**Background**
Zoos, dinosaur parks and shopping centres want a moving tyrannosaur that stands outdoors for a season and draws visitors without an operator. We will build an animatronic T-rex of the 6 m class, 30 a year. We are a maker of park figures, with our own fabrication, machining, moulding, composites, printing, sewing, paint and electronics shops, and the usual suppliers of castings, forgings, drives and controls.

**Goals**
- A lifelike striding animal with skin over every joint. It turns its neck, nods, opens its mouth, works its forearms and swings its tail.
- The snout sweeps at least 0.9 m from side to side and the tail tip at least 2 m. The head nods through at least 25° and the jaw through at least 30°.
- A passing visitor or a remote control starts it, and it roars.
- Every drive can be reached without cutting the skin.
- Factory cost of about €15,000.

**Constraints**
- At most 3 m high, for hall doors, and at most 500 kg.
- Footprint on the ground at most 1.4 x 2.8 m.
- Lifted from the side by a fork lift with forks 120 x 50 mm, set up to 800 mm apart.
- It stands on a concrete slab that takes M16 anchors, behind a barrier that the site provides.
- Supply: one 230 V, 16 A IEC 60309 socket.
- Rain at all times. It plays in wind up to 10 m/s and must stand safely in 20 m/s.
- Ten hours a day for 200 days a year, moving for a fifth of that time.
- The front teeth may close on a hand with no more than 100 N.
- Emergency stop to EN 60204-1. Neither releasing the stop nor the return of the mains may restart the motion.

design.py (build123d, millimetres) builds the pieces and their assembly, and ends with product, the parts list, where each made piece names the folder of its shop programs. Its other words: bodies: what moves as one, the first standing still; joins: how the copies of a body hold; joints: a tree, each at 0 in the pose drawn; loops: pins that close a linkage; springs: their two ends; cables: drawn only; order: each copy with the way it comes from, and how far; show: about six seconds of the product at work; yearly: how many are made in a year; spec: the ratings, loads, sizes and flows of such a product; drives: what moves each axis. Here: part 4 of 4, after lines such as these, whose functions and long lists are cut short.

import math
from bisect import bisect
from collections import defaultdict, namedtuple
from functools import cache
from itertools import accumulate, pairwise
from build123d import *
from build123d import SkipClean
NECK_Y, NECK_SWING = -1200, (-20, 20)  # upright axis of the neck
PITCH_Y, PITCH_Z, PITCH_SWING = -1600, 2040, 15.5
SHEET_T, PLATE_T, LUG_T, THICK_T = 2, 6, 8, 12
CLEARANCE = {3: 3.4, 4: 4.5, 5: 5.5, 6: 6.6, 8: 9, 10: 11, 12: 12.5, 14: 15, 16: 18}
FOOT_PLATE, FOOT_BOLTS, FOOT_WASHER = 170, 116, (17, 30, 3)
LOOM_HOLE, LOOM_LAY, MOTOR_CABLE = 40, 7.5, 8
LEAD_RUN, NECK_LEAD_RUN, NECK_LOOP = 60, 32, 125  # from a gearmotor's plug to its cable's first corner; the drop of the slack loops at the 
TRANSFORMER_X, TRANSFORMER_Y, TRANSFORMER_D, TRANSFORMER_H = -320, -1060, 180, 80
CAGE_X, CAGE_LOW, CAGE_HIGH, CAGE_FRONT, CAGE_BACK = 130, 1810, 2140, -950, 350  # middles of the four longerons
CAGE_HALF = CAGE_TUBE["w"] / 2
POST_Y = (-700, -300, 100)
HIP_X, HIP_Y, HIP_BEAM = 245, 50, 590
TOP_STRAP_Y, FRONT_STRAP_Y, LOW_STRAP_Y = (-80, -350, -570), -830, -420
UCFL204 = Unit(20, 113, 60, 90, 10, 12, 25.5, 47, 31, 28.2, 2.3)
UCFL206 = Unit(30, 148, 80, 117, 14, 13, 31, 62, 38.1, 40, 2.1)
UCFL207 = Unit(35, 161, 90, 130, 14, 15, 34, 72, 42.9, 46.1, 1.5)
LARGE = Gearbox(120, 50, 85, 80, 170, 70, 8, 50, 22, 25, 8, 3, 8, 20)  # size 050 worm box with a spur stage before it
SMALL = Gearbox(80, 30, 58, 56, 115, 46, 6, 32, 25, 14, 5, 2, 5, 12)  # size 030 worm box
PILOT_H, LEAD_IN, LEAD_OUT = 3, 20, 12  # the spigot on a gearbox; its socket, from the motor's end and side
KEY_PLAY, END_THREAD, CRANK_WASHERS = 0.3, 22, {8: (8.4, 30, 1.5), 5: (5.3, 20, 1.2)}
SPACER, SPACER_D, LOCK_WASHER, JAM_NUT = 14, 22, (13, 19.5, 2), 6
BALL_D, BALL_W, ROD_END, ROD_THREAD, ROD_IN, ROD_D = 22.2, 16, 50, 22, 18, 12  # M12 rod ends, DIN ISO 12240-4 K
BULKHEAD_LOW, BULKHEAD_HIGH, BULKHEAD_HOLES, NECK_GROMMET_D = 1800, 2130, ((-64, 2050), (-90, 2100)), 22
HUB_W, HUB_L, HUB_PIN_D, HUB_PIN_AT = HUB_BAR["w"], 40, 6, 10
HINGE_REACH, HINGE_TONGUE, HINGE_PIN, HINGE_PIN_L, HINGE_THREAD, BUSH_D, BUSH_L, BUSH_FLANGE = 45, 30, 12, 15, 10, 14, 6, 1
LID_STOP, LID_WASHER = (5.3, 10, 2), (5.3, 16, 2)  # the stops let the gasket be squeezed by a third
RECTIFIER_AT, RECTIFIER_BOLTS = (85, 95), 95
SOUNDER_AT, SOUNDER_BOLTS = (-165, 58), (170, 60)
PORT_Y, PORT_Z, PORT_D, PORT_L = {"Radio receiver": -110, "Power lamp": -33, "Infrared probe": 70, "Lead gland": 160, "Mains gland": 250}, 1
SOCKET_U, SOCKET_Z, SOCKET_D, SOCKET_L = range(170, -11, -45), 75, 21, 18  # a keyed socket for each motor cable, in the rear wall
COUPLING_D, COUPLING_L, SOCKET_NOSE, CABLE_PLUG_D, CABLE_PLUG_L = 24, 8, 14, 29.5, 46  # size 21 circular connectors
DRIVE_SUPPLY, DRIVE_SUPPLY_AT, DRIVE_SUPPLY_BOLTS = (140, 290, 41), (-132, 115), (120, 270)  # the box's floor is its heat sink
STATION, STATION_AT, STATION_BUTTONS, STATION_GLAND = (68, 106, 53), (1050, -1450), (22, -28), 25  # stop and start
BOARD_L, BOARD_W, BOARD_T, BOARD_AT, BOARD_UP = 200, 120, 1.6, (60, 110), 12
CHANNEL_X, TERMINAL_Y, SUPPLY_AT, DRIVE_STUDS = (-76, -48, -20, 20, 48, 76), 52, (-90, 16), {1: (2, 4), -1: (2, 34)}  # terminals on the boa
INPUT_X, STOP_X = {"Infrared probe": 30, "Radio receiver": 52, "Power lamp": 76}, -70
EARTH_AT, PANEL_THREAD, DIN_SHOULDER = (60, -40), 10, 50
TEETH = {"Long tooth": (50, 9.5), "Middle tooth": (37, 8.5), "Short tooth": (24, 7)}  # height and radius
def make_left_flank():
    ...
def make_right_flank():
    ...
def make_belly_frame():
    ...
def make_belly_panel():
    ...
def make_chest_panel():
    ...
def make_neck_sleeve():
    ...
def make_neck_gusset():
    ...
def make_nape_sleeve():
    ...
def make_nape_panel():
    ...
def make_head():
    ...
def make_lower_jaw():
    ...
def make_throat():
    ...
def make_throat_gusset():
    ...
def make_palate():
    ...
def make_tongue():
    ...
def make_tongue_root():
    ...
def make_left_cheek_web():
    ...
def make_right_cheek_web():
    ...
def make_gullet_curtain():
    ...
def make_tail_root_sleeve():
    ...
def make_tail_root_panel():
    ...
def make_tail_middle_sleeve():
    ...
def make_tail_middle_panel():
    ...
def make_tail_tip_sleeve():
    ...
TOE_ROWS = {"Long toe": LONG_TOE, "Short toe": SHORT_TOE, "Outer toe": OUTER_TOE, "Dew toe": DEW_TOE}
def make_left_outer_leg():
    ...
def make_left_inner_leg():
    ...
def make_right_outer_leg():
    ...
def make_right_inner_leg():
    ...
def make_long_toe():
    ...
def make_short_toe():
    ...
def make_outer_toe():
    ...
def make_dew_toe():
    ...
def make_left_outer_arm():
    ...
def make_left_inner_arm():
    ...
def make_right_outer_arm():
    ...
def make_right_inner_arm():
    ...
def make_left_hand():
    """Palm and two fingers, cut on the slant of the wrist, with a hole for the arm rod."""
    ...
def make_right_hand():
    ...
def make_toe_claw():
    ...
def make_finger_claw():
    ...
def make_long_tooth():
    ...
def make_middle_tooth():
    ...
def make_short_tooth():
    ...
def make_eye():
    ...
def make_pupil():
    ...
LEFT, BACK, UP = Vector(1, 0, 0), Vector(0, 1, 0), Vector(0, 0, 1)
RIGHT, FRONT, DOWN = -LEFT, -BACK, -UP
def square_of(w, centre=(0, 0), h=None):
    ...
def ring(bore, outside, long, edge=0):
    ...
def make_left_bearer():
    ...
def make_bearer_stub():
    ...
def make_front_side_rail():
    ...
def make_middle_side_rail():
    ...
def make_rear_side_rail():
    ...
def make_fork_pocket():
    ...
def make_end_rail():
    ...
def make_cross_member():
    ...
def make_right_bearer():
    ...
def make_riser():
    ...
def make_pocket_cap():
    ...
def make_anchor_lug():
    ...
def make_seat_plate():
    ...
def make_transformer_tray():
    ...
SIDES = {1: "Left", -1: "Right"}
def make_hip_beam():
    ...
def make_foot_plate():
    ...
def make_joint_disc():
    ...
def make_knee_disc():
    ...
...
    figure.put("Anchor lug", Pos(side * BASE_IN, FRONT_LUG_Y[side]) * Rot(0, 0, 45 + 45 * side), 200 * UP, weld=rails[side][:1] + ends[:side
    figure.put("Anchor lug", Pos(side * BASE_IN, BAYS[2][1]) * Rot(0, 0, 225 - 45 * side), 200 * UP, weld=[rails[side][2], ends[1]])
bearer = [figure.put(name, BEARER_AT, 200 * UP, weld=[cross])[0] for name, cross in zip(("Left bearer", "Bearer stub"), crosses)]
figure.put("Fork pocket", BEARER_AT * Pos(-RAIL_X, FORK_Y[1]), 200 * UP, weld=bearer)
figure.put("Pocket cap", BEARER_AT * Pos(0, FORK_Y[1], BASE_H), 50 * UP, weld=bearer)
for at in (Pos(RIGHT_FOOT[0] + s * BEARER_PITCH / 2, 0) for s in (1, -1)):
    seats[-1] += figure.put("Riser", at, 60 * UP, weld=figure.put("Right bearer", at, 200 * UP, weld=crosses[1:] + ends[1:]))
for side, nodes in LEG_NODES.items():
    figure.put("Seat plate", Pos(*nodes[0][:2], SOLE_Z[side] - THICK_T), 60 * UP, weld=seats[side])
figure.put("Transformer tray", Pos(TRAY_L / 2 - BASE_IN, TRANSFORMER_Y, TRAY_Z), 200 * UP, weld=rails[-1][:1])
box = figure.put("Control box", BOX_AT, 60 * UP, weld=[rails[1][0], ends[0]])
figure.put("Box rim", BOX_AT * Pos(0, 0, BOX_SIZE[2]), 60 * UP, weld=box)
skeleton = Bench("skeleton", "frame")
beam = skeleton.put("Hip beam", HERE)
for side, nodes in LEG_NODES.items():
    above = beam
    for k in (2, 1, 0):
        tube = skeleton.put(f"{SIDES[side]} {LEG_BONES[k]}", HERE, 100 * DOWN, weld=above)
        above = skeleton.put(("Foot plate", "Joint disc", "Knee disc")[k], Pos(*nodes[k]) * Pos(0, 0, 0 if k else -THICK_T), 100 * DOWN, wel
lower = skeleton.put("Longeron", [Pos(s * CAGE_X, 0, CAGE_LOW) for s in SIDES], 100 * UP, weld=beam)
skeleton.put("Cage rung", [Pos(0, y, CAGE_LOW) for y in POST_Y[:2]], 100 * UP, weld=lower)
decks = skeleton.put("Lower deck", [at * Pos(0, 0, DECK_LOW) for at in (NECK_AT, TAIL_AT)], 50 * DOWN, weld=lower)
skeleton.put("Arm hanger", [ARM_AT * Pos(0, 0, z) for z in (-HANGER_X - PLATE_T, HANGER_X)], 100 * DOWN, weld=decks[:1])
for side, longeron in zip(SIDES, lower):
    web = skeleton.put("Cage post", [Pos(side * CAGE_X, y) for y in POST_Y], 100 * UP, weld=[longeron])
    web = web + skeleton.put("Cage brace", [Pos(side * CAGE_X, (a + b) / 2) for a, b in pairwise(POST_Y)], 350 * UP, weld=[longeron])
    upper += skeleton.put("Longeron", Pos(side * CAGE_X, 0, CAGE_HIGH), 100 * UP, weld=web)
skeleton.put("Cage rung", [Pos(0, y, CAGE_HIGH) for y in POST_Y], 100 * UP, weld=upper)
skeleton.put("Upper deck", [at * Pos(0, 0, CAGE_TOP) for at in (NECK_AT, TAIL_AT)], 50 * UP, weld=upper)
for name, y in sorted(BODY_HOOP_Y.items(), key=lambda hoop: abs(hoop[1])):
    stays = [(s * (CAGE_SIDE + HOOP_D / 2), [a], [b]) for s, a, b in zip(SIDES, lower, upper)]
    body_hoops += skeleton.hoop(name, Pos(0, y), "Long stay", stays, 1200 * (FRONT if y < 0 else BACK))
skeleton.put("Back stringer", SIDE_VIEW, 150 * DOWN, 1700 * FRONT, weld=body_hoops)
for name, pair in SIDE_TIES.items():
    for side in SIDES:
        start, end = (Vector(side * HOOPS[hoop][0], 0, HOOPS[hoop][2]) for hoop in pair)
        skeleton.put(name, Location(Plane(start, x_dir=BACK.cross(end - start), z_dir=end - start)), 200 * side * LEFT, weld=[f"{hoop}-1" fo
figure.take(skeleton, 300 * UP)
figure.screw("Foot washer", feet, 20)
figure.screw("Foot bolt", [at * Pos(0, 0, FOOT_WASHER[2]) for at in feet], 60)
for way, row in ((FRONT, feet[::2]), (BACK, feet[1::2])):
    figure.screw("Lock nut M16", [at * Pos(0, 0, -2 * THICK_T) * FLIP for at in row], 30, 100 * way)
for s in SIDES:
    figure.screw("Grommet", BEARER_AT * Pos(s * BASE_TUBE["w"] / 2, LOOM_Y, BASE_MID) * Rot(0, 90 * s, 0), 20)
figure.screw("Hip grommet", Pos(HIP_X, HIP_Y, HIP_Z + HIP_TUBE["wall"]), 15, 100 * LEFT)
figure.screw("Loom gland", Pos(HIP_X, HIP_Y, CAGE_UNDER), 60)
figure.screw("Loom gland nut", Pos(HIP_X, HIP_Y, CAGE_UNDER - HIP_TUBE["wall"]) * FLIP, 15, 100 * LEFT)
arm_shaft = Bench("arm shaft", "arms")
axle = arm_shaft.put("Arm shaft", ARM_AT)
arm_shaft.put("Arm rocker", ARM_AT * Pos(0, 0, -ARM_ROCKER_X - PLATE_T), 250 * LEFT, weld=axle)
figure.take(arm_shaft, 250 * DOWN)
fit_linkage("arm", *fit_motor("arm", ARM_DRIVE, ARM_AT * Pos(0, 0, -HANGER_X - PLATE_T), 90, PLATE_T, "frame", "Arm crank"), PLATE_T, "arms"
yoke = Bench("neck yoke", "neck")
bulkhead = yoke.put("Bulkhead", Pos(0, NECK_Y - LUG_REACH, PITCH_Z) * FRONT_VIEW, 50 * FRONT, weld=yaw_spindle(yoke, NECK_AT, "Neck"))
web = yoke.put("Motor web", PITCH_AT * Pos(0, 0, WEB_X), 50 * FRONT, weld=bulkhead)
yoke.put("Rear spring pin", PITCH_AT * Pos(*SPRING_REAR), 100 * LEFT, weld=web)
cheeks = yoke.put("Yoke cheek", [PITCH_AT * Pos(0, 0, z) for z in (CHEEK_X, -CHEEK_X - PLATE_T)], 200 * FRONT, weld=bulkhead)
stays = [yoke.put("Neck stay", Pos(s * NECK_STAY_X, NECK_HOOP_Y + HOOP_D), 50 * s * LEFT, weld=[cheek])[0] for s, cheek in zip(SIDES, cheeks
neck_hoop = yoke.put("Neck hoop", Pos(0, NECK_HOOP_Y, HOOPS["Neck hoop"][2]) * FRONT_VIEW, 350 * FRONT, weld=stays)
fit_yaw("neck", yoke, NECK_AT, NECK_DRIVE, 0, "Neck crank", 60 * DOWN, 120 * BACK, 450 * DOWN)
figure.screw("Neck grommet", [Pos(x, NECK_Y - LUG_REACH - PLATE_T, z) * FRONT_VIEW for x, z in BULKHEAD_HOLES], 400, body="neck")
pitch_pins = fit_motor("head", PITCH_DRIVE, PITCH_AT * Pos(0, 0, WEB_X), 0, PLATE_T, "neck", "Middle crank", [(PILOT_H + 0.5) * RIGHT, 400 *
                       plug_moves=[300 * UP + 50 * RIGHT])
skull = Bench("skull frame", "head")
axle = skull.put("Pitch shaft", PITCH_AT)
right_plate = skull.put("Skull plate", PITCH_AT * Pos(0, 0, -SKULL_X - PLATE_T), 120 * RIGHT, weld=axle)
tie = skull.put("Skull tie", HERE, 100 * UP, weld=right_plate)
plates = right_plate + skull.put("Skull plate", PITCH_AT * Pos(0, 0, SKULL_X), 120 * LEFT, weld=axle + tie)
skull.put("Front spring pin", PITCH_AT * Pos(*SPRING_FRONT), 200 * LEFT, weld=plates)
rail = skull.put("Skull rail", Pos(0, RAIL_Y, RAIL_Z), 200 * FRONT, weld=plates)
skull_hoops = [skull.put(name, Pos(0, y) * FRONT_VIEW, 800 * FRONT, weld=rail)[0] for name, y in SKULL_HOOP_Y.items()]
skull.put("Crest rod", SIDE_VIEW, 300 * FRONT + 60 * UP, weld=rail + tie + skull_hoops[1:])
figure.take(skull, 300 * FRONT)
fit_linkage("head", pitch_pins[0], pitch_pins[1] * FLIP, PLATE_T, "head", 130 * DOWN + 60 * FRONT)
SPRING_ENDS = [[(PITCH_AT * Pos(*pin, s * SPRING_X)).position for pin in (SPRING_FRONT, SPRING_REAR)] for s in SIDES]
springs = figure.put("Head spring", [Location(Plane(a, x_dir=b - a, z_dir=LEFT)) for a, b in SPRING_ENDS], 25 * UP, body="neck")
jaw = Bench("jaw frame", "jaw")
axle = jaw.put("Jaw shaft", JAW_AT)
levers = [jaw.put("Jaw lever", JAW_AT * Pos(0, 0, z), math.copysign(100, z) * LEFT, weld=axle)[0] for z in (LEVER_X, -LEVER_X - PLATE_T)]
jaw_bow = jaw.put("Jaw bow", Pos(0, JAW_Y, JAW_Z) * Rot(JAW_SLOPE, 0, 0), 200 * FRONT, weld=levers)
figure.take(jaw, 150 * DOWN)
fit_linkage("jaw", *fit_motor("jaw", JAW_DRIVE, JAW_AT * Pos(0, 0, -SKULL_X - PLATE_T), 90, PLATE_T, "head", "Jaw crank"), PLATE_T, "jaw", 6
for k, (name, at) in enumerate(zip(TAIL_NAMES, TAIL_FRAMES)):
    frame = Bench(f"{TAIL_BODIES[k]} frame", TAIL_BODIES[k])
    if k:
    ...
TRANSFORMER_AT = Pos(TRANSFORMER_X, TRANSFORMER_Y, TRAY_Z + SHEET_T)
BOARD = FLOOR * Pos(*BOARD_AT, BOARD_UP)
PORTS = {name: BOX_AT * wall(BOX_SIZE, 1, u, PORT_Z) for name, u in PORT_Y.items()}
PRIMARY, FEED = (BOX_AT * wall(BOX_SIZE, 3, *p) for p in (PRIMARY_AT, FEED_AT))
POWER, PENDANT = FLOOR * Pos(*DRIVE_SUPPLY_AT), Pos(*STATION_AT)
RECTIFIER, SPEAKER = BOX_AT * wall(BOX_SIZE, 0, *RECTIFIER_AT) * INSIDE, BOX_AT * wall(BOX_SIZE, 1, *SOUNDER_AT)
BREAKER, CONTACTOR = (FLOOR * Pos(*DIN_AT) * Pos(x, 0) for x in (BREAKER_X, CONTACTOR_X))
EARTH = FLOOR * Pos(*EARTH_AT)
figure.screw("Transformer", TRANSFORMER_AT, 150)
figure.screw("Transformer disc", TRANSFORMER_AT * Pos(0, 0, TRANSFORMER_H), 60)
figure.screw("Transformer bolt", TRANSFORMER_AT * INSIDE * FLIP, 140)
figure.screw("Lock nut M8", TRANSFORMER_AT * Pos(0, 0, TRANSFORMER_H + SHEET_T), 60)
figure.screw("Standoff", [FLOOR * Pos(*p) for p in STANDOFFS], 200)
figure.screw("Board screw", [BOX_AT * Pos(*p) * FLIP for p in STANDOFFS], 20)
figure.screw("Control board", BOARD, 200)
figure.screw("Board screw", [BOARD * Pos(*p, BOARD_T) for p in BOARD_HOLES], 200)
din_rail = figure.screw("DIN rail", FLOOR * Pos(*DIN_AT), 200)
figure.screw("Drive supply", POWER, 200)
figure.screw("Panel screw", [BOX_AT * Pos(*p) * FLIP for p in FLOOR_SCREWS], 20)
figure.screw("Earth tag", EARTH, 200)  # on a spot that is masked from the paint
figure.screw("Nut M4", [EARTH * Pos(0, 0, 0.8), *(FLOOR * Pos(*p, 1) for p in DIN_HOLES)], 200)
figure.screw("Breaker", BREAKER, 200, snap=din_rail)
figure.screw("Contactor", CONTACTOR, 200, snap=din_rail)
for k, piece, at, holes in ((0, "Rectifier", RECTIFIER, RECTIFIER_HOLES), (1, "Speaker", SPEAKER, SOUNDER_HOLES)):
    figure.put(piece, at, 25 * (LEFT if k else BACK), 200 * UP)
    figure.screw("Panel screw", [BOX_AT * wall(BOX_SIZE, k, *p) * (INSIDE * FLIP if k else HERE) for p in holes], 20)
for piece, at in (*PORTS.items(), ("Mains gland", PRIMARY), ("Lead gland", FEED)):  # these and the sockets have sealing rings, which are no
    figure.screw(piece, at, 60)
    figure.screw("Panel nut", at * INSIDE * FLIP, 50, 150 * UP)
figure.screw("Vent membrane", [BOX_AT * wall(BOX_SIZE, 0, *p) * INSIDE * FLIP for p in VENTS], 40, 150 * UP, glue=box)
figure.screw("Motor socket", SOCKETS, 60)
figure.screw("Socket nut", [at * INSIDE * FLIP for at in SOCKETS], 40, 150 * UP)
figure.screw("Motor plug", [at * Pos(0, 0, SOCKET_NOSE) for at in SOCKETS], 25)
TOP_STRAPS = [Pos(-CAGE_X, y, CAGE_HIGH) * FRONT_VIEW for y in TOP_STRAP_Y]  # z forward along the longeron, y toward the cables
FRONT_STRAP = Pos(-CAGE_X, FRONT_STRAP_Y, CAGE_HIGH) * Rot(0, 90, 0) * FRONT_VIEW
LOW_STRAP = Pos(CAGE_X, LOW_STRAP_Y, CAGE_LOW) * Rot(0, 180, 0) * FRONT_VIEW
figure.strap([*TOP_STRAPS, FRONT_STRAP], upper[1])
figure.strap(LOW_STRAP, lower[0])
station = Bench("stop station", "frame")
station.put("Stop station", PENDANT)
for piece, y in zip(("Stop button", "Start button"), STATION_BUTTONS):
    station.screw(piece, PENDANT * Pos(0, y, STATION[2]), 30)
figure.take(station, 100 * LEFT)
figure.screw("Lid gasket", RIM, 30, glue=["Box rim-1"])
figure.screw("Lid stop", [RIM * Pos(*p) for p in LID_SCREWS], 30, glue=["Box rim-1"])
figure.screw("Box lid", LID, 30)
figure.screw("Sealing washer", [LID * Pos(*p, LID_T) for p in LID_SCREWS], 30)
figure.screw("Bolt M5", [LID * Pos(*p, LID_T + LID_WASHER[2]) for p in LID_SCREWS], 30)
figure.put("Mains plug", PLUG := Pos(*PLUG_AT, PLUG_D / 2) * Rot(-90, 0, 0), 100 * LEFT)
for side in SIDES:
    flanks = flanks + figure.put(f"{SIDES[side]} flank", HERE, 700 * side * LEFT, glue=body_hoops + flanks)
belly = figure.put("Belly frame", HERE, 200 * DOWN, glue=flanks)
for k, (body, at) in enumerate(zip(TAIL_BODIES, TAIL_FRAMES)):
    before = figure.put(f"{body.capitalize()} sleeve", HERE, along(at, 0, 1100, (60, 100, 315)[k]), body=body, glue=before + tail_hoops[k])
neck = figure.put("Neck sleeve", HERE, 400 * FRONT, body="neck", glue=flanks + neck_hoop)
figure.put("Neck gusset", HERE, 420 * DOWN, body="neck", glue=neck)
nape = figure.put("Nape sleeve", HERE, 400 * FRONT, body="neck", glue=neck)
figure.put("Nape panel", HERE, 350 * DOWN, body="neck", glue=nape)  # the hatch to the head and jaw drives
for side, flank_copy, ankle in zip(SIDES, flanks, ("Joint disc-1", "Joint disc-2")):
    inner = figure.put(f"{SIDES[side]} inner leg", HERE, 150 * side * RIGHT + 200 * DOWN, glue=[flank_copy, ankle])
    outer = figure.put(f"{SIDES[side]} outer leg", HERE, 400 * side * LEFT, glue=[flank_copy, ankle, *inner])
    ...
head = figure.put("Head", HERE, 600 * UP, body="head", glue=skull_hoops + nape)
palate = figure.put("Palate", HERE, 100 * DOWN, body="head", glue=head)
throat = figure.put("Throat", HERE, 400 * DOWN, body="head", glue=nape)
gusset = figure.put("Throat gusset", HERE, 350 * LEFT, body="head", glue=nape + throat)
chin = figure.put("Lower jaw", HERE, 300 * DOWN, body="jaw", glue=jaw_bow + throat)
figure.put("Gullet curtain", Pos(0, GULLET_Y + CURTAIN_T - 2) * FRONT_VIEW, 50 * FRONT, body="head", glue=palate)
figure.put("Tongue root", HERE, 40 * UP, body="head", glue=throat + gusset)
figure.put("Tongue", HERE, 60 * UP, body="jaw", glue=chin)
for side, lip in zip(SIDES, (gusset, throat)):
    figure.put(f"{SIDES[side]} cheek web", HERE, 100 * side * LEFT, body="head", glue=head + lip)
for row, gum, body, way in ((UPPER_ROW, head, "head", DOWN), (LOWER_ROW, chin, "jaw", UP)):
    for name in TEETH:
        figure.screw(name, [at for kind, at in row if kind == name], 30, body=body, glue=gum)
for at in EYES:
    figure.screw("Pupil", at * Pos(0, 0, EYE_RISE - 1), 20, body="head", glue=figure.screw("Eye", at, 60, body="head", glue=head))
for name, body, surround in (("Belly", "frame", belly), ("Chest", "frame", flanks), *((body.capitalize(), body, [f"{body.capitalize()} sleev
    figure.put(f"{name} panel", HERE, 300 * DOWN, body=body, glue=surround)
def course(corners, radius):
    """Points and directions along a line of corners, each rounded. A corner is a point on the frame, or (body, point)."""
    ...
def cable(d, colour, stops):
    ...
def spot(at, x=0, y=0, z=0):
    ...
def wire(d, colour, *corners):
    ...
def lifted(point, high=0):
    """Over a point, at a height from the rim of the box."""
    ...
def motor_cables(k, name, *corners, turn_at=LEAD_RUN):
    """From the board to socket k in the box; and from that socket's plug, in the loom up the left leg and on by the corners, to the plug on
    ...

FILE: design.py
def mains_wiring():
    gland = PORTS["Mains gland"]
    split_at, sheath_end = spot(gland, z=-40), spot(PRIMARY, z=-40)
    primary = spot(TRANSFORMER_AT * Rot(0, 0, -10), TRANSFORMER_D / 2, 0, TRANSFORMER_H / 2)
    earth, case = spot(EARTH, 14, 0, 0.8), spot(POWER, 40, 10 - DRIVE_SUPPLY[1] / 2, DRIVE_SUPPLY[2])
    wires = [cable(8, "black", course([PLUG.position, spot(PLUG, z=-130), spot(gland, z=110), split_at], 40)),
             cable(8, "black", course([sheath_end, spot(PRIMARY, z=90), primary + LEFT * 120, primary], 40)),
             wire(3, "green", split_at, split_at + (-30, -30, 15), lifted(earth, -20), earth), wire(3, "green", earth, lifted(earth, -80), lifted(case, -80), case)]
    for s, colour in ((1, "brown"), (-1, "blue")):
        feed, fused, line, load = (spot(at, x * s, y, DIN_SHOULDER) for at, x, y in ((BREAKER, 9, 32), (BREAKER, 9, -32), (CONTACTOR, 4, -32), (CONTACTOR, 4, 32)))
        inlet = spot(POWER, 10 + 10 * s, 10 - DRIVE_SUPPLY[1] / 2, DRIVE_SUPPLY[2])
        wires.append(wire(3, colour, split_at, split_at + (-25, -50 + 8 * s, 12), lifted(feed, 4 * s - 28), feed))
        wires.append(wire(3, colour, fused, lifted(fused, 5 * s - 60), lifted(line, 5 * s - 60), line))
        wires.append(wire(3, colour, fused, lifted(fused, 4 * s - 35), spot(PRIMARY, 0, 30 + 5 * s, -85), sheath_end))
        wires.append(wire(3, colour, load, lifted(load, 4 * s - 80), lifted(inlet, 4 * s - 80), inlet))
    return wires


def supply_wiring():
    secondary, sheath_end = spot(TRANSFORMER_AT * Rot(0, 0, 10), TRANSFORMER_D / 2, 0, TRANSFORMER_H / 2), spot(FEED, z=-40)
    wires = [cable(8, "red", course([secondary, secondary + LEFT * 120, spot(FEED, z=90), sheath_end], 40))]
    for s, colour, pole in ((1, "yellow", "red"), (-1, "orange", "black")):
        bridge, smoothed = spot(RECTIFIER, 8 * s, 38, -47), spot(RECTIFIER, 8 * s, 0, -85)
        wires.append(wire(3, colour, sheath_end, lifted(spot(FEED, 30, 0, -110), 4 * s - 45), bridge + BACK * 70, bridge))
        supply = spot(BOARD, SUPPLY_AT[0], SUPPLY_AT[1] - 5 * s, BOARD_T + 6)  # enters its terminal from the side
        wires.append(wire(3, pole, smoothed, smoothed + BACK * 40, lifted(supply + (-25, -60, 0), 4 * s - 20), supply + RIGHT * 25, supply))
        outlet, stud = spot(POWER, -20 * s, DRIVE_SUPPLY[1] / 2 - 60, DRIVE_SUPPLY[2]), spot(BOARD, *DRIVE_STUDS[s], BOARD_T)
        wires.append(wire(8, pole, outlet, lifted(outlet, 6 * s - 22), lifted(stud, 6 * s - 22), stud))
    return wires


def control_wiring():
    gland, entry = PORTS["Lead gland"], spot(PENDANT, 0, STATION[1] / 2 + STATION_GLAND, STATION[2] / 2)
    split_at = spot(gland, z=-40)
    wires = [cable(8, "grey", course([entry, entry + BACK * 300, spot(gland, 0, entry.Z - gland.position.Z, 100), spot(gland, z=80), split_at], 40))]
    plus, minus = (spot(BOARD, STOP_X + x, -TERMINAL_Y, BOARD_T) for x in (0, 2.5))
    hold_in, hold_out, coil_in, coil_out = (spot(CONTACTOR, x, y, DIN_SHOULDER) for x, y in ((13, -32), (13, 32), (22, 32), (-22, 32)))
    for k, end in enumerate((plus, hold_in, hold_out)):  # to the stop button, from between the two buttons, and from the start button
        wires.append(wire(2, "red", split_at, split_at + (-30, -10, 10), lifted(end, -10 - 3 * k), end))
    wires += [wire(2, colour, a, lifted(a, -70), lifted(b, -70) + 25 * BACK, b) for colour, a, b in (("red", hold_out, coil_in), ("black", coil_out, minus))]
    for (name, x), colour in zip(INPUT_X.items(), ("green", "white", "red")):
        back, terminal = spot(PORTS[name], z=-PORT_L), spot(BOARD, x, -TERMINAL_Y, BOARD_T)
        wires.append(wire(4, colour, back, back + RIGHT * 45, lifted(terminal, -18), terminal))
    terminal = spot(BOARD, CHANNEL_X[0], TERMINAL_Y, BOARD_T)
    return wires + [wire(5, "grey", SPEAKER.position, spot(SPEAKER, z=-70), lifted(terminal, -70), terminal)]


def tied(strap, side, ahead):
    """On the line of one of the two cables under a tie."""
    return spot(strap, side * MOTOR_CABLE / 2, CAGE_HALF + MOTOR_CABLE / 2, ahead)


def belly_way():
    """Tied under the lower left longeron, so that it leaves the neck's gearmotor away from the arm crank."""
    start, lead = tied(LOW_STRAP, 1, -120), spot(LEADS["neck"][1], z=NECK_LEAD_RUN)
    return [(HIP_X + 20, -180, CAGE_LOW + 98), (HIP_X, -220, start.Z), start, tied(LOW_STRAP, 1, 40), lead + 80 * BACK]


def neck_way(hole, side):
    """Over the cage, tied along the upper right longeron, in a slack loop above the neck crank, and through a hole in the bulkhead."""
    (x, z), lay = hole, side * MOTOR_CABLE / 2
    start, rung = tied(TOP_STRAPS[0], side, TOP_STRAP_Y[0] - HIP_Y + lay), tied(TOP_STRAPS[-1], side, TOP_STRAP_Y[-1] - POST_Y[0] + 35)
    return [(HIP_X - lay, start.Y, start.Z), start, tied(TOP_STRAPS[-1], side, 30), rung + 32 * LEFT, tied(FRONT_STRAP, side, -35), tied(FRONT_STRAP, side, 45),
            (x, CAGE_FRONT - 110, z - NECK_LOOP), ("neck", (x, NECK_Y - 20, z))]


# ---------------------------------------------------------------- pieces
def made(material, finish, names):
    return {name: {"folder": name.lower().replace(" ", "_"), "material": material, "finish": finish} for name in names}


def bought(name, material, finish, grams, *threads):
    return {"bought": name, "material": material, "finish": finish, "grams": grams, **({"threads": list(threads)} if threads else {})}


def thread(male, d, pitch, start, end):
    return {"male": male, "d": d, "pitch": pitch, "from": list(start), "to": list(end)}


def tapped(points, d, deep, top=0):
    return [thread(False, d, {3: 0.5, 4: 0.7, 5: 0.8, 6: 1, 8: 1.25}[d], (*p, top), (*p, top - deep)) for p in points]


def panel_thread(d, deep, male=True):
    return thread(male, d, 1.5, (0, 0, 0), (0, 0, -deep))


STEEL, HIDE, MOUTH = "mild steel S235", "#737a62 rubber", "#a8443c rubber"
PIECES = {
    **made(STEEL, "black paint", ["Front side rail", "Middle side rail", "Rear side rail", "Fork pocket", "End rail", "Cross member", "Left bearer", "Bearer stub", "Right bearer", "Riser",
                                  "Pocket cap", "Anchor lug", "Seat plate", "Transformer tray", "Control box", "Box rim"]),
    **made("structural steel S355", "#8a3324 paint", ["Yaw shaft", "Pitch shaft", "Jaw shaft", "Arm shaft", "Yaw rocker", "Yaw lug", "Upper deck", "Middle lever lug", "Hip beam"]),
    **made("structural steel S355", "zinc steel", ["Neck crank", "Middle crank", "Jaw crank", "Arm crank"]),
    **made("steel C45", "zinc steel", ["Rod spacer"]),
    **made("foam", HIDE, ["Head", "Lower jaw", "Throat", "Throat gusset", "Neck sleeve", "Neck gusset", "Belly frame", "Belly panel", "Chest panel", "Tail tip sleeve", *TOE_ROWS,
                          *(f"{name} {kind}" for name in ("Nape", "Tail root", "Tail middle") for kind in ("sleeve", "panel")),
                          *(f"{side} {name}" for side in SIDES.values() for name in ("flank", "inner leg", "outer leg", "inner arm", "outer arm", "hand"))]),
    **made("foam", MOUTH, ["Palate", "Tongue", "Tongue root", "Left cheek web", "Right cheek web"]),
    **made("foam", "#3c1518 rubber", ["Gullet curtain"]),
    **made("resin", "#ecd5a0 plastic", TEETH),
    **made("resin", "#6c6c62 plastic", ["Toe claw", "Finger claw"]),
    **made("resin", "#d9962b plastic", ["Eye"]),
    **made("acrylic", "clear", ["Box lid"]),
    **made("foam", "black rubber", ["Lid gasket"]),
    **made("FR4", "green plastic", ["Control board"]),
    "Pupil": bought("glass cabochon 18 mm, black", "glass", "black plastic", 3),
    "Rod end": bought("rod end bearing SI12T/K, female M12", "zinc steel", "zinc steel", 81, thread(False, ROD_D, 1.75, (ROD_END, 0, 0), (ROD_END - ROD_THREAD, 0, 0))),
    "Rod end ball": bought("rod end bearing SI12T/K, female M12", "bearing steel", "chrome", 26),
    "Head spring": bought("extension spring 6 x 44, 44 coils, free length 335, 5.5 N/mm, pre-galvanised wire", "spring steel", "zinc steel", 1220),
    "Jaw gas spring": bought("gas spring 10 / 22, stroke 80, 600 N, with M12 thread adapters", "steel", "black paint", 260,
                             *(thread(True, ROD_D, 1.75, (0, 0, z), (0, 0, z - ROD_IN - JAM_NUT)) for z in (0, ROD_IN + JAM_NUT - STUDS["Jaw gas spring"]))),
    "Lock washer": bought("wedge-locking washer pair M12, 13 x 19.5 x 2", "zinc steel", "zinc steel", 2.5),
    "Tail bush": bought("plain bearing bush GFM-1214-06 with flange", "acetal (POM)", "dark grey plastic", 0.6),
    "Shoulder screw": bought("shoulder screw 12 x 15, M10, ISO 7379, 12.9", "alloy steel 12.9", "blackened steel", 36, thread(True, HINGE_THREAD, 1.5, (0, 0, 0), (0, 0, -16))),
    "Hub pin": bought("coiled spring pin, heavy duty, ISO 8748 6 x 35", "spring steel", "blackened steel", 6),
    "Transformer": bought("toroidal safety transformer 230 V to 18 V, 300 VA, resin-encased IP67, with cast-in leads, thermal fuse and 15 A output cut-out", "copper", "#35302c plastic", 5500),
    "Transformer disc": bought("mounting disc 130 x 2 for a toroidal transformer", "zinc steel", "zinc steel", 205),
    "Rectifier": bought("rectifier module 24 V, 25 A bridge and 2 x 4700 uF on a heat sink", "aluminium", "aluminium", 950, *tapped(square_of(RECTIFIER_BOLTS), 4, PANEL_THREAD)),
    "Drive supply": bought("switch-mode power supply 230 V to 24 V, 67 A, fanless, with power factor correction, current limit and heat cut-out", "aluminium", "aluminium", 2600,
                           *tapped(square_of(DRIVE_SUPPLY_BOLTS[0], h=DRIVE_SUPPLY_BOLTS[1]), 4, -PANEL_THREAD)),
    "Speaker": bought("active speaker 24 V 30 W with sound card, IP65", "aluminium", "aluminium", 900, *tapped(square_of(SOUNDER_BOLTS[0], h=SOUNDER_BOLTS[1]), 4, -PANEL_THREAD)),
    "Power lamp": bought("LED lamp 24 V 0.4 W, red, M16 panel mount", "PC", "red plastic", 10, panel_thread(PORT_D, PORT_L)),
    "Radio receiver": bought("remote control receiver 433 MHz, 5 V, M16 panel mount", "ABS", "black plastic", 25, panel_thread(PORT_D, PORT_L)),
    "Infrared probe": bought("PIR sensor 5 V, 75 degrees, 7 m, IP65, M16 panel mount", "ABS", "light grey plastic", 35, panel_thread(PORT_D, PORT_L)),
    "Panel nut": bought("panel nut M16 x 1.5", "PA6", "black plastic", 2, panel_thread(PORT_D, -5, False)),
    **{name: bought("emergency stop station on a 6 m lead, IP65: 40 mm twist-release head 1 NC, start button 1 NO", "PA6", f"{colour} plastic", grams)
       for name, colour, grams in (("Stop station", "yellow", 160), ("Stop button", "red", 45), ("Start button", "green", 30))},
    "Motor socket": bought("keyed circular connector, panel socket SP21, 4 poles, 30 A, IP68", "PA6", "black plastic", 18, panel_thread(SOCKET_D, 12),
                           thread(True, COUPLING_D, 1.5, (0, 0, SOCKET_NOSE), (0, 0, 3))),
    "Vent membrane": bought("self-adhesive enclosure vent 20 mm, IP67, acrylic copolymer membrane on nylon fleece", "PA6", "black plastic", 0.1),
    "Socket nut": bought("panel nut M21 x 1.5", "PA6", "black plastic", 3, panel_thread(SOCKET_D, -5, False)),
    "Motor plug": bought("keyed circular connector, cable plug SP21, 4 poles, 30 A, IP68", "PA6", "black plastic", 30, panel_thread(COUPLING_D, COUPLING_L, False)),
    "Loom gland": bought("cable gland M40 x 1.5 with an insert for 5 cables of 8 mm", "PA6", "black plastic", 60, panel_thread(LOOM_HOLE, 15)),
    "Loom gland nut": bought("panel nut M40 x 1.5", "PA6", "black plastic", 9, panel_thread(LOOM_HOLE, -7, False)),
    "Hip grommet": bought("open cable grommet 40 / 32 for 8 mm plate, EPDM", "rubber", "black rubber", 11),
    "Grommet": bought("open cable grommet 40 / 32, EPDM", "rubber", "black rubber", 7),
    "Neck grommet": bought("open cable grommet 22 / 14 for 6 mm plate, EPDM", "rubber", "black rubber", 4),
    "Cable tie": bought("black nylon cable tie, 4.8 wide and 250 long, closed round a 40 mm square tube", "PA66", "black plastic", 1.75),

    "Lid stop": bought("spacer ring 5.3 x 10 x 2", "stainless steel", "stainless steel", 1),
    "Sealing washer": bought("sealing washer 5.3 x 16, stainless, with bonded EPDM face", "stainless steel", "stainless steel", 2),
    "DIN rail": bought("top-hat rail EN 60715, 35 x 7.5 x 160", "zinc steel", "zinc steel", 55),
    "Breaker": bought("residual-current circuit breaker and main switch, 230 V D10 30 mA, 2 poles, with rail clip", "PA6", "light grey plastic", 200),
    "Contactor": bought("installation contactor 25 A, 3 NO, coil 24 V DC with suppressor, with rail clip", "PA6", "light grey plastic", 230),
    "Earth tag": bought("toothed ring terminal M4, 2.5 mm2", "copper", "zinc steel", 1),
    "Mains plug": bought("mains plug IEC 60309, 230 V 16 A, IP44", "PA6", "black plastic", 120),
    "Standoff": bought("brass board spacer M3 x 12, tapped through", "brass", "brass", 2, *tapped([(0, 0)], 3, BOARD_UP, BOARD_UP)),
    **{name: {"bought": size} for name, size in {
        "Foot bolt": "ISO4017 M16x50", "Foot washer": "ISO7089 M16", "Bearing bolt M14": "ISO4017 M14x45", "Bearing bolt M10": "ISO4017 M10x35", "Crank bolt": "ISO4017 M12x45",
        "Rocker bolt": "ISO4017 M12x55", "Lever bolt": "ISO4017 M12x60", "Bolt M8": "ISO4017 M8x20", "Bolt M6": "ISO4017 M6x16", "Bolt M5": "ISO4017 M5x16", "Transformer bolt": "ISO4017 M8x120",
        "Panel screw": "ISO7045 M4x10", "Board screw": "ISO7045 M3x6", "Jam nut": "ISO4035 M12", "Nut M4": "ISO4032 M4", "Mains gland": "GLAND M16", "Lead gland": "GLAND M16"}.items()},
    **{f"Lock nut M{d}": {"bought": f"ISO7040 M{d}"} for d in LOCK_NUTS},
    **{name: {"bought": f"ROD M12x{long}"} for name, long in STUDS.items() if name != "Jaw gas spring"},
    **{f"Crank washer M{d}": bought(f"large or penny washer M{d}, {outside} x {thick}, zinc steel", "zinc steel", "zinc steel", d - 1) for d, (_, outside, thick) in CRANK_WASHERS.items()}}
for name, unit, grams in (("Yaw", UCFL207, (1034, 216)), ("Pitch", UCFL206, (790, 140)), ("Small", UCFL204, (388, 72))):
    sold_as = f"two-bolt flange ball bearing unit UCFL20{unit.bore // 5}, bore {unit.bore}, sealed, with grub screws"
    PIECES[f"{name} bearing"] = bought(sold_as, "cast iron", "green paint", grams[0])
    PIECES[f"{name} bearing ring"] = bought(sold_as, "bearing steel 100Cr6", "bright steel", grams[1])
for name, size, rating, grams in (("Large", LARGE, "150 W, 250:1, 8 rpm", (6100, 400)), ("Small", SMALL, "80 W, 80:1, 25 rpm", (2480, 120))):
    sold_as = f"worm gear motor 24 V {rating}, self-locking, with thermal cut-out, home switch, SP21 socket and keyed shaft"
    socket = thread(True, COUPLING_D, 1.5, *(numbers(spot(lead_of(size), z=z)) for z in (0, 1 - LEAD_OUT)))
    PIECES[f"{name} gearmotor"] = bought(sold_as, "aluminium", "dark grey paint", grams[0], socket, *tapped(square_of(size.bolts), size.bolt, 2 * size.bolt))
    PIECES[f"{name} gearmotor output"] = bought(sold_as, "steel C45", "bright steel", grams[1], *tapped([(0, 0)], size.screw, END_THREAD, size.collar + size.hub - 0.5))
PIECES |= made(STEEL, "#8a3324 paint", [name for name in PLACES if name not in PIECES])  # the skeleton, in red oxide

if __name__ == "__main__":
    assembly = Compound(children=[
        *[at * part for part in [make_cross_member()] for at in PLACES["Cross member"]],  # Cross member
        *[at * part for part in [make_middle_side_rail()] for at in PLACES["Middle side rail"]],  # Middle side rail
        *[at * part for part in [make_fork_pocket()] for at in PLACES["Fork pocket"]],  # Fork pocket
        *[at * part for part in [make_front_side_rail()] for at in PLACES["Front side rail"]],  # Front side rail
        *[at * part for part in [make_rear_side_rail()] for at in PLACES["Rear side rail"]],  # Rear side rail
        *[at * part for part in [make_pocket_cap()] for at in PLACES["Pocket cap"]],  # Pocket cap
        *[at * part for part in [make_end_rail()] for at in PLACES["End rail"]],  # End rail
        *[at * part for part in [make_anchor_lug()] for at in PLACES["Anchor lug"]],  # Anchor lug
        PLACES["Left bearer"][0] * make_left_bearer(),  # Left bearer-1
        PLACES["Bearer stub"][0] * make_bearer_stub(),  # Bearer stub-1
        *[at * part for part in [make_right_bearer()] for at in PLACES["Right bearer"]],  # Right bearer
        *[at * part for part in [make_riser()] for at in PLACES["Riser"]],  # Riser
        *[at * part for part in [make_seat_plate()] for at in PLACES["Seat plate"]],  # Seat plate
        PLACES["Transformer tray"][0] * make_transformer_tray(),  # Transformer tray-1
        PLACES["Control box"][0] * make_control_box(),  # Control box-1
        PLACES["Box rim"][0] * make_box_rim(),  # Box rim-1
        PLACES["Hip beam"][0] * make_hip_beam(),  # Hip beam-1
        PLACES["Left thigh tube"][0] * make_left_thigh_tube(),  # Left thigh tube-1
        *[at * part for part in [make_knee_disc()] for at in PLACES["Knee disc"]],  # Knee disc
        PLACES["Left shin tube"][0] * make_left_shin_tube(),  # Left shin tube-1
        *[at * part for part in [make_joint_disc()] for at in PLACES["Joint disc"]],  # Joint disc
        PLACES["Left foot tube"][0] * make_left_foot_tube(),  # Left foot tube-1
        *[at * part for part in [make_foot_plate()] for at in PLACES["Foot plate"]],  # Foot plate
        PLACES["Right thigh tube"][0] * make_right_thigh_tube(),  # Right thigh tube-1
        PLACES["Right shin tube"][0] * make_right_shin_tube(),  # Right shin tube-1
        PLACES["Right foot tube"][0] * make_right_foot_tube(),  # Right foot tube-1
        *[at * part for part in [make_longeron()] for at in PLACES["Longeron"]],  # Longeron
        *[at * part for part in [make_cage_rung()] for at in PLACES["Cage rung"]],  # Cage rung
        *[at * part for part in [make_lower_deck()] for at in PLACES["Lower deck"]],  # Lower deck
        *[at * part for part in [make_arm_hanger()] for at in PLACES["Arm hanger"]],  # Arm hanger
        *[at * part for part in [make_cage_post()] for at in PLACES["Cage post"]],  # Cage post
        *[at * part for part in [make_cage_brace()] for at in PLACES["Cage brace"]],  # Cage brace
        *[at * part for part in [make_upper_deck()] for at in PLACES["Upper deck"]],  # Upper deck
        PLACES["Loin hoop"][0] * make_loin_hoop(),  # Loin hoop-1
        *[at * part for part in [make_long_stay()] for at in PLACES["Long stay"]],  # Long stay
        PLACES["Hip hoop"][0] * make_hip_hoop(),  # Hip hoop-1
        PLACES["Rump hoop"][0] * make_rump_hoop(),  # Rump hoop-1
        PLACES["Rib hoop"][0] * make_rib_hoop(),  # Rib hoop-1
        PLACES["Chest hoop"][0] * make_chest_hoop(),  # Chest hoop-1
        PLACES["Back stringer"][0] * make_back_stringer(),  # Back stringer-1
        *[at * part for part in [make_chest_tie()] for at in PLACES["Chest tie"]],  # Chest tie
        *[at * part for part in [make_rib_tie()] for at in PLACES["Rib tie"]],  # Rib tie
        *[at * part for part in [make_loin_tie()] for at in PLACES["Loin tie"]],  # Loin tie
        *[at * part for part in [make_hip_tie()] for at in PLACES["Hip tie"]],  # Hip tie
        *[at * part for part in [ring(*FOOT_WASHER)] for at in PLACES["Foot washer"]],  # Foot washer
        *[at * part for part in [make_bolt(16, 50)] for at in PLACES["Foot bolt"]],  # Foot bolt
        *[at * part for part in [make_nut(16, *LOCK_NUTS[16])] for at in PLACES["Lock nut M16"]],  # Lock nut M16
        PLACES["Arm shaft"][0] * make_arm_shaft(),  # Arm shaft-1
        PLACES["Arm rocker"][0] * make_arm_rocker(),  # Arm rocker-1
        *[at * part for part in [make_bearing_housing(UCFL204)] for at in PLACES["Small bearing"]],  # Small bearing
        *[at * part for part in [make_bearing_ring(UCFL204)] for at in PLACES["Small bearing ring"]],  # Small bearing ring
        *[at * part for part in [make_nut(10, *LOCK_NUTS[10])] for at in PLACES["Lock nut M10"]],  # Lock nut M10
        *[at * part for part in [make_bolt(10, 35)] for at in PLACES["Bearing bolt M10"]],  # Bearing bolt M10
        *[at * part for part in [make_gearmotor(SMALL)] for at in PLACES["Small gearmotor"]],  # Small gearmotor
        *[at * part for part in [make_gearmotor_output(SMALL)] for at in PLACES["Small gearmotor output"]],  # Small gearmotor output
        *[at * part for part in [make_bolt(6, 16)] for at in PLACES["Bolt M6"]],  # Bolt M6
        PLACES["Arm crank"][0] * make_arm_crank(),  # Arm crank-1
        *[at * part for part in [ring(*CRANK_WASHERS[5])] for at in PLACES["Crank washer M5"]],  # Crank washer M5
        *[at * part for part in [make_bolt(5, 16)] for at in PLACES["Bolt M5"]],  # Bolt M5
        *[at * part for part in [make_rod_spacer()] for at in PLACES["Rod spacer"]],  # Rod spacer
        PLACES["Threaded rod 195"][0] * make_stud(195),  # Threaded rod 195-1
        *[at * part for part in [make_nut(ROD_D, JAM_NUT)] for at in PLACES["Jam nut"]],  # Jam nut
        *[at * part for part in [make_rod_end()] for at in PLACES["Rod end"]],  # Rod end
        *[at * part for part in [make_rod_end_ball()] for at in PLACES["Rod end ball"]],  # Rod end ball
        *[at * part for part in [ring(*LOCK_WASHER)] for at in PLACES["Lock washer"]],  # Lock washer
        *[at * part for part in [make_bolt(12, 45)] for at in PLACES["Crank bolt"]],  # Crank bolt
        *[at * part for part in [make_nut(12, *LOCK_NUTS[12])] for at in PLACES["Lock nut M12"]],  # Lock nut M12
        *[at * part for part in [make_bolt(12, 55)] for at in PLACES["Rocker bolt"]],  # Rocker bolt
        *[at * part for part in [make_yaw_shaft()] for at in PLACES["Yaw shaft"]],  # Yaw shaft
        PLACES["Neck rocker"][0] * make_neck_rocker(),  # Neck rocker-1
        PLACES["Neck lug"][0] * make_neck_lug(),  # Neck lug-1
        PLACES["Bulkhead"][0] * make_bulkhead(),  # Bulkhead-1
        PLACES["Motor web"][0] * make_motor_web(),  # Motor web-1
        PLACES["Rear spring pin"][0] * make_rear_spring_pin(),  # Rear spring pin-1
        *[at * part for part in [make_yoke_cheek()] for at in PLACES["Yoke cheek"]],  # Yoke cheek
        *[at * part for part in [make_neck_stay()] for at in PLACES["Neck stay"]],  # Neck stay
        PLACES["Neck hoop"][0] * make_neck_hoop(),  # Neck hoop-1
        *[at * part for part in [make_bearing_housing(UCFL207)] for at in PLACES["Yaw bearing"]],  # Yaw bearing
        *[at * part for part in [make_bearing_ring(UCFL207)] for at in PLACES["Yaw bearing ring"]],  # Yaw bearing ring
        *[at * part for part in [make_nut(14, *LOCK_NUTS[14])] for at in PLACES["Lock nut M14"]],  # Lock nut M14
        *[at * part for part in [make_bolt(14, 45)] for at in PLACES["Bearing bolt M14"]],  # Bearing bolt M14
        *[at * part for part in [make_gearmotor(LARGE)] for at in PLACES["Large gearmotor"]],  # Large gearmotor
        *[at * part for part in [make_gearmotor_output(LARGE)] for at in PLACES["Large gearmotor output"]],  # Large gearmotor output
        *[at * part for part in [make_bolt(8, 20)] for at in PLACES["Bolt M8"]],  # Bolt M8
        PLACES["Neck crank"][0] * make_neck_crank(),  # Neck crank-1
        *[at * part for part in [ring(*CRANK_WASHERS[8])] for at in PLACES["Crank washer M8"]],  # Crank washer M8
        PLACES["Threaded rod 225"][0] * make_stud(225),  # Threaded rod 225-1
        *[at * part for part in [make_neck_grommet()] for at in PLACES["Neck grommet"]],  # Neck grommet
        *[at * part for part in [make_middle_crank()] for at in PLACES["Middle crank"]],  # Middle crank
        PLACES["Pitch shaft"][0] * make_pitch_shaft(),  # Pitch shaft-1
        *[at * part for part in [make_skull_plate()] for at in PLACES["Skull plate"]],  # Skull plate
        PLACES["Skull tie"][0] * make_skull_tie(),  # Skull tie-1
        PLACES["Front spring pin"][0] * make_front_spring_pin(),  # Front spring pin-1
        PLACES["Skull rail"][0] * make_skull_rail(),  # Skull rail-1
        PLACES["Brow hoop"][0] * make_brow_hoop(),  # Brow hoop-1
        PLACES["Snout hoop"][0] * make_snout_hoop(),  # Snout hoop-1
        PLACES["Crest rod"][0] * make_crest_rod(),  # Crest rod-1
        *[at * part for part in [make_bearing_housing(UCFL206)] for at in PLACES["Pitch bearing"]],  # Pitch bearing
        *[at * part for part in [make_bearing_ring(UCFL206)] for at in PLACES["Pitch bearing ring"]],  # Pitch bearing ring
        PLACES["Threaded rod 155"][0] * make_stud(155),  # Threaded rod 155-1
        *[at * part for part in [make_head_spring()] for at in PLACES["Head spring"]],  # Head spring
        PLACES["Jaw shaft"][0] * make_jaw_shaft(),  # Jaw shaft-1
        *[at * part for part in [make_jaw_lever()] for at in PLACES["Jaw lever"]],  # Jaw lever
        PLACES["Jaw bow"][0] * make_jaw_bow(),  # Jaw bow-1
        PLACES["Jaw crank"][0] * make_jaw_crank(),  # Jaw crank-1
        PLACES["Jaw gas spring"][0] * make_jaw_gas_spring(),  # Jaw gas spring-1
        PLACES["Yaw rocker"][0] * make_yaw_rocker(),  # Yaw rocker-1
        PLACES["Yaw lug"][0] * make_yaw_lug(),  # Yaw lug-1
        PLACES["Root front post"][0] * make_root_front_post(),  # Root front post-1
        PLACES["Root lower chord"][0] * make_root_lower_chord(),  # Root lower chord-1
        PLACES["Root upper chord"][0] * make_root_upper_chord(),  # Root upper chord-1
        PLACES["Root rear post"][0] * make_root_rear_post(),  # Root rear post-1
        *[at * part for part in [make_fork_lug()] for at in PLACES["Fork lug"]],  # Fork lug
        PLACES["Anchor fork lug"][0] * make_anchor_fork_lug(),  # Anchor fork lug-1
        PLACES["First tail hoop"][0] * make_first_tail_hoop(),  # First tail hoop-1
        *[at * part for part in [make_short_stay()] for at in PLACES["Short stay"]],  # Short stay
        PLACES["Second tail hoop"][0] * make_second_tail_hoop(),  # Second tail hoop-1
        PLACES["Threaded rod 255"][0] * make_stud(255),  # Threaded rod 255-1
        PLACES["Middle front post"][0] * make_middle_front_post(),  # Middle front post-1
        PLACES["Middle lever lug"][0] * make_middle_lever_lug(),  # Middle lever lug-1
        *[at * part for part in [make_bush_lug()] for at in PLACES["Bush lug"]],  # Bush lug
        PLACES["Middle lower chord"][0] * make_middle_lower_chord(),  # Middle lower chord-1
        PLACES["Middle upper chord"][0] * make_middle_upper_chord(),  # Middle upper chord-1
        PLACES["Middle rear post"][0] * make_middle_rear_post(),  # Middle rear post-1
        PLACES["Third tail hoop"][0] * make_third_tail_hoop(),  # Third tail hoop-1
        PLACES["Fourth tail hoop"][0] * make_fourth_tail_hoop(),  # Fourth tail hoop-1
        *[at * part for part in [make_tail_bush()] for at in PLACES["Tail bush"]],  # Tail bush
        *[at * part for part in [make_stud(805)] for at in PLACES["Threaded rod 805"]],  # Threaded rod 805
        PLACES["Middle link tube"][0] * make_middle_link_tube(),  # Middle link tube-1
        *[at * part for part in [make_shoulder_screw()] for at in PLACES["Shoulder screw"]],  # Shoulder screw
        *[at * part for part in [make_bolt(12, 60)] for at in PLACES["Lever bolt"]],  # Lever bolt
        PLACES["Tip front post"][0] * make_tip_front_post(),  # Tip front post-1
        PLACES["Tip lever lug"][0] * make_tip_lever_lug(),  # Tip lever lug-1
        PLACES["Tip spine"][0] * make_tip_spine(),  # Tip spine-1
        PLACES["Fifth tail hoop"][0] * make_fifth_tail_hoop(),  # Fifth tail hoop-1
        PLACES["Tip link tube"][0] * make_tip_link_tube(),  # Tip link tube-1
        PLACES["Transformer"][0] * make_transformer(),  # Transformer-1
        PLACES["Transformer disc"][0] * ring(CLEARANCE[8], 130, SHEET_T),  # Transformer disc-1
        PLACES["Transformer bolt"][0] * make_bolt(8, 120),  # Transformer bolt-1
        PLACES["Lock nut M8"][0] * make_nut(8, *LOCK_NUTS[8]),  # Lock nut M8-1
        *[at * part for part in [make_nut(3, BOARD_UP)] for at in PLACES["Standoff"]],  # Standoff
        *[at * part for part in [make_pan_screw(3, 6)] for at in PLACES["Board screw"]],  # Board screw
        PLACES["Control board"][0] * make_control_board(),  # Control board-1
        PLACES["DIN rail"][0] * make_din_rail(),  # DIN rail-1
        *[at * part for part in [make_pan_screw(4, 10)] for at in PLACES["Panel screw"]],  # Panel screw
        PLACES["Earth tag"][0] * make_earth_tag(),  # Earth tag-1
        *[at * part for part in [make_nut(4, 3.2)] for at in PLACES["Nut M4"]],  # Nut M4
        PLACES["Breaker"][0] * make_din_module(36, 8),  # Breaker-1
        PLACES["Contactor"][0] * make_din_module(54, 1),  # Contactor-1
        PLACES["Rectifier"][0] * make_rectifier(),  # Rectifier-1
        PLACES["Speaker"][0] * make_speaker(),  # Speaker-1
        PLACES["Power lamp"][0] * make_lamp(),  # Power lamp-1
        *[at * part for part in [make_nut(PORT_D, 5, flats=22)] for at in PLACES["Panel nut"]],  # Panel nut
        PLACES["Radio receiver"][0] * make_receiver(),  # Radio receiver-1
        PLACES["Infrared probe"][0] * make_probe(),  # Infrared probe-1
        *[at * part for part in [make_gland()] for at in PLACES["Mains gland"]],  # Mains gland
        PLACES["Stop button"][0] * make_stop_button(),  # Stop button-1
        PLACES["Start button"][0] * make_start_button(),  # Start button-1
        PLACES["Stop station"][0] * make_stop_station(),  # Stop station-1
        PLACES["Drive supply"][0] * make_drive_supply(),  # Drive supply-1
        *[at * part for part in [make_gland()] for at in PLACES["Lead gland"]],  # Lead gland
        *[at * part for part in [make_motor_socket()] for at in PLACES["Motor socket"]],  # Motor socket
        *[at * part for part in [make_nut(SOCKET_D, 5, flats=26)] for at in PLACES["Socket nut"]],  # Socket nut
        *[at * part for part in [make_motor_plug()] for at in PLACES["Motor plug"]],  # Motor plug
        PLACES["Loom gland"][0] * make_loom_gland(),  # Loom gland-1
        PLACES["Loom gland nut"][0] * make_nut(LOOM_HOLE, 7, flats=50),  # Loom gland nut-1
        PLACES["Hip grommet"][0] * make_hip_grommet(),  # Hip grommet-1
        *[at * part for part in [make_grommet()] for at in PLACES["Grommet"]],  # Grommet
        *[at * part for part in [make_cable_tie()] for at in PLACES["Cable tie"]],  # Cable tie
        PLACES["Lid gasket"][0] * make_lid_gasket(),  # Lid gasket-1
        *[at * part for part in [ring(*LID_STOP)] for at in PLACES["Lid stop"]],  # Lid stop
        PLACES["Box lid"][0] * make_box_lid(),  # Box lid-1
        *[at * part for part in [ring(*LID_WASHER)] for at in PLACES["Sealing washer"]],  # Sealing washer
        *[at * part for part in [make_vent_membrane()] for at in PLACES["Vent membrane"]],  # Vent membrane
        PLACES["Mains plug"][0] * make_mains_plug(),  # Mains plug-1
        PLACES["Left flank"][0] * make_left_flank(),  # Left flank-1
        PLACES["Right flank"][0] * make_right_flank(),  # Right flank-1
        PLACES["Belly frame"][0] * make_belly_frame(),  # Belly frame-1
        PLACES["Belly panel"][0] * make_belly_panel(),  # Belly panel-1
        PLACES["Chest panel"][0] * make_chest_panel(),  # Chest panel-1
        PLACES["Tail root sleeve"][0] * make_tail_root_sleeve(),  # Tail root sleeve-1
        PLACES["Tail middle sleeve"][0] * make_tail_middle_sleeve(),  # Tail middle sleeve-1
        PLACES["Tail tip sleeve"][0] * make_tail_tip_sleeve(),  # Tail tip sleeve-1
        PLACES["Neck sleeve"][0] * make_neck_sleeve(),  # Neck sleeve-1
        PLACES["Nape sleeve"][0] * make_nape_sleeve(),  # Nape sleeve-1
        PLACES["Tail root panel"][0] * make_tail_root_panel(),  # Tail root panel-1
        PLACES["Tail middle panel"][0] * make_tail_middle_panel(),  # Tail middle panel-1
        PLACES["Neck gusset"][0] * make_neck_gusset(),  # Neck gusset-1
        PLACES["Nape panel"][0] * make_nape_panel(),  # Nape panel-1
        PLACES["Left inner leg"][0] * make_left_inner_leg(),  # Left inner leg-1
        PLACES["Left outer leg"][0] * make_left_outer_leg(),  # Left outer leg-1
        *[at * part for part in [make_short_toe()] for at in PLACES["Short toe"]],  # Short toe
        *[at * part for part in [make_toe_claw()] for at in PLACES["Toe claw"]],  # Toe claw
        PLACES["Long toe"][0] * make_long_toe(),  # Long toe-1
        PLACES["Outer toe"][0] * make_outer_toe(),  # Outer toe-1
        *[at * part for part in [make_dew_toe()] for at in PLACES["Dew toe"]],  # Dew toe
        *[at * part for part in [make_finger_claw()] for at in PLACES["Finger claw"]],  # Finger claw
        *[at * part for part in [make_arm_hub()] for at in PLACES["Arm hub"]],  # Arm hub
        *[at * part for part in [make_arm_rod()] for at in PLACES["Arm rod"]],  # Arm rod
        *[at * part for part in [ring(3, HUB_PIN_D, HUB_W, 0.5)] for at in PLACES["Hub pin"]],  # Hub pin
        PLACES["Left inner arm"][0] * make_left_inner_arm(),  # Left inner arm-1
        PLACES["Left outer arm"][0] * make_left_outer_arm(),  # Left outer arm-1
        PLACES["Left hand"][0] * make_left_hand(),  # Left hand-1
        PLACES["Right inner leg"][0] * make_right_inner_leg(),  # Right inner leg-1
        PLACES["Right outer leg"][0] * make_right_outer_leg(),  # Right outer leg-1
        PLACES["Right inner arm"][0] * make_right_inner_arm(),  # Right inner arm-1
        PLACES["Right outer arm"][0] * make_right_outer_arm(),  # Right outer arm-1
        PLACES["Right hand"][0] * make_right_hand(),  # Right hand-1
        PLACES["Head"][0] * make_head(),  # Head-1
        PLACES["Palate"][0] * make_palate(),  # Palate-1
        PLACES["Throat"][0] * make_throat(),  # Throat-1
        PLACES["Throat gusset"][0] * make_throat_gusset(),  # Throat gusset-1
        PLACES["Lower jaw"][0] * make_lower_jaw(),  # Lower jaw-1
        PLACES["Gullet curtain"][0] * make_gullet_curtain(),  # Gullet curtain-1
        PLACES["Tongue root"][0] * make_tongue_root(),  # Tongue root-1
        PLACES["Tongue"][0] * make_tongue(),  # Tongue-1
        PLACES["Left cheek web"][0] * make_left_cheek_web(),  # Left cheek web-1
        PLACES["Right cheek web"][0] * make_right_cheek_web(),  # Right cheek web-1
        *[at * part for part in [make_long_tooth()] for at in PLACES["Long tooth"]],  # Long tooth
        *[at * part for part in [make_middle_tooth()] for at in PLACES["Middle tooth"]],  # Middle tooth
        *[at * part for part in [make_short_tooth()] for at in PLACES["Short tooth"]],  # Short tooth
        *[at * part for part in [make_eye()] for at in PLACES["Eye"]],  # Eye
        *[at * part for part in [make_pupil()] for at in PLACES["Pupil"]],  # Pupil
    ])

product = {
    "name": "Animatronic Tyrannosaurus rex, 6 m",
    "yearly": 30,
    "pieces": PIECES,
    "bodies": dict(BODIES),
    # Welds are MIG fillets. The screws in the gearmotors and the shoulder screws are set with medium threadlocker, which is not listed
    "joins": JOINS,
    "joints": JOINTS,
    "loops": LOOPS,
    # At the joint in mid-stroke, where the leverage is least; the gearmotors give 77 and 13 N m at 43% efficiency. Each crank turns one way only.
    # At full swing the pleated skin, of 150 kg/m3 foam at 0.7 MPa, asks about 15 N m at the neck, 20 at the head, under 5 at the jaw and 30 at the tail.
    "drives": [{"joint": joint, "by": MOTORS[motor], "rated": rated, "peak": 2 * rated, "speed": speed} for joint, motor, rated, speed in (
        ("neck yaw", "neck", 200, 17), ("head pitch", "head", 265, 13), ("jaw", "jaw", 40, 47), ("arms", "arm", 55, 35), ("tail yaw", "tail", 260, 14))],

    "springs": [{"copy": copy, "from": ["head", numbers(a)], "to": ["neck", numbers(b)]} for copy, (a, b) in zip(springs, SPRING_ENDS)],
    # 230 V, 4 A (7.5 at peak): plug, which is the disconnector, gland, 30 mA breaker; from there to the transformer, and through two poles of the contactor to the drive supply. Earth goes to its stud.
    # 24 V drive rail, regulated, 67 A: drive supply to studs J1 and J12 in 16 mm2. The motors take 3 x 7.8 + 2 x 4.2 = 32 A at rated torque and 64 A at peak; the controller ramps each start.
    # J3 to J7, each with its fuse and MOSFET: tail 10 A, arms 5 A, neck 10 A, head 10 A, jaw 5 A. Peak current opens the fuse within a minute, and each winding has a thermal cut-out.
    # One cable each, 2 x 2.5 + 2 x 0.25 mm2 with a keyed plug at both ends, carries motor and home switch up the left leg. The worms lock themselves, so there are no brakes.
    # 24 V control rail, 2 A: transformer (18 V, 15 A cut-out, 2.5 mm2), rectifier, J13; two diodes back it up from the drive rail. J2, 3 A: speaker. Behind a 1 A fuse, J10: power lamp; J14: stop circuit; and the 5 V, 50 mA regulator for controller, probe (J8) and receiver (J9).
    # Stop circuit: J14, stop button, start button, coil; the contactor's third pole bridges the start button. A stop or a loss of mains cuts all drives until start is pressed.
    "cables": [
        *motor_cables(0, "tail", (HIP_X - 30, 470, CAGE_LOW + 70), (HIP_X - 50, 470, DECK_LOW - 40)),
        *motor_cables(1, "arm", (HIP_X - 30, -440, CAGE_LOW + 84)),
        *motor_cables(2, "neck", *belly_way(), turn_at=NECK_LEAD_RUN),
        *motor_cables(3, "head", *neck_way(BULKHEAD_HOLES[0], 1)),
        *motor_cables(4, "jaw", *neck_way(BULKHEAD_HOLES[1], -1), ("neck", (BULKHEAD_HOLES[1][0], PITCH_Y + 120, BULKHEAD_HOLES[1][1])), ("head", (-95, PITCH_Y - 110, PITCH_Z + 170))),
        *mains_wiring(), *supply_wiring(), *control_wiring()],
    "order": figure.steps,
    "show": [
        {"move": {"neck yaw": 20, "head pitch": 15, "jaw": -20, "arms": 13, "tail yaw": -15}, "seconds": 1.9},
        {"move": {"neck yaw": 0, "head pitch": 0, "jaw": 15, "arms": -13, "tail yaw": 0}, "seconds": 1.9},
        {"move": {"neck yaw": -20, "head pitch": -15, "arms": 13, "tail yaw": 15}, "seconds": 1.9},
        {"move": {"neck yaw": 0, "head pitch": 0, "jaw": 0, "arms": 0, "tail yaw": 0}, "seconds": 1.9}],
    "spec": {"size": [None, 6280, 2610], "grams": 410000, "volts": 230, "watts": 800},
}
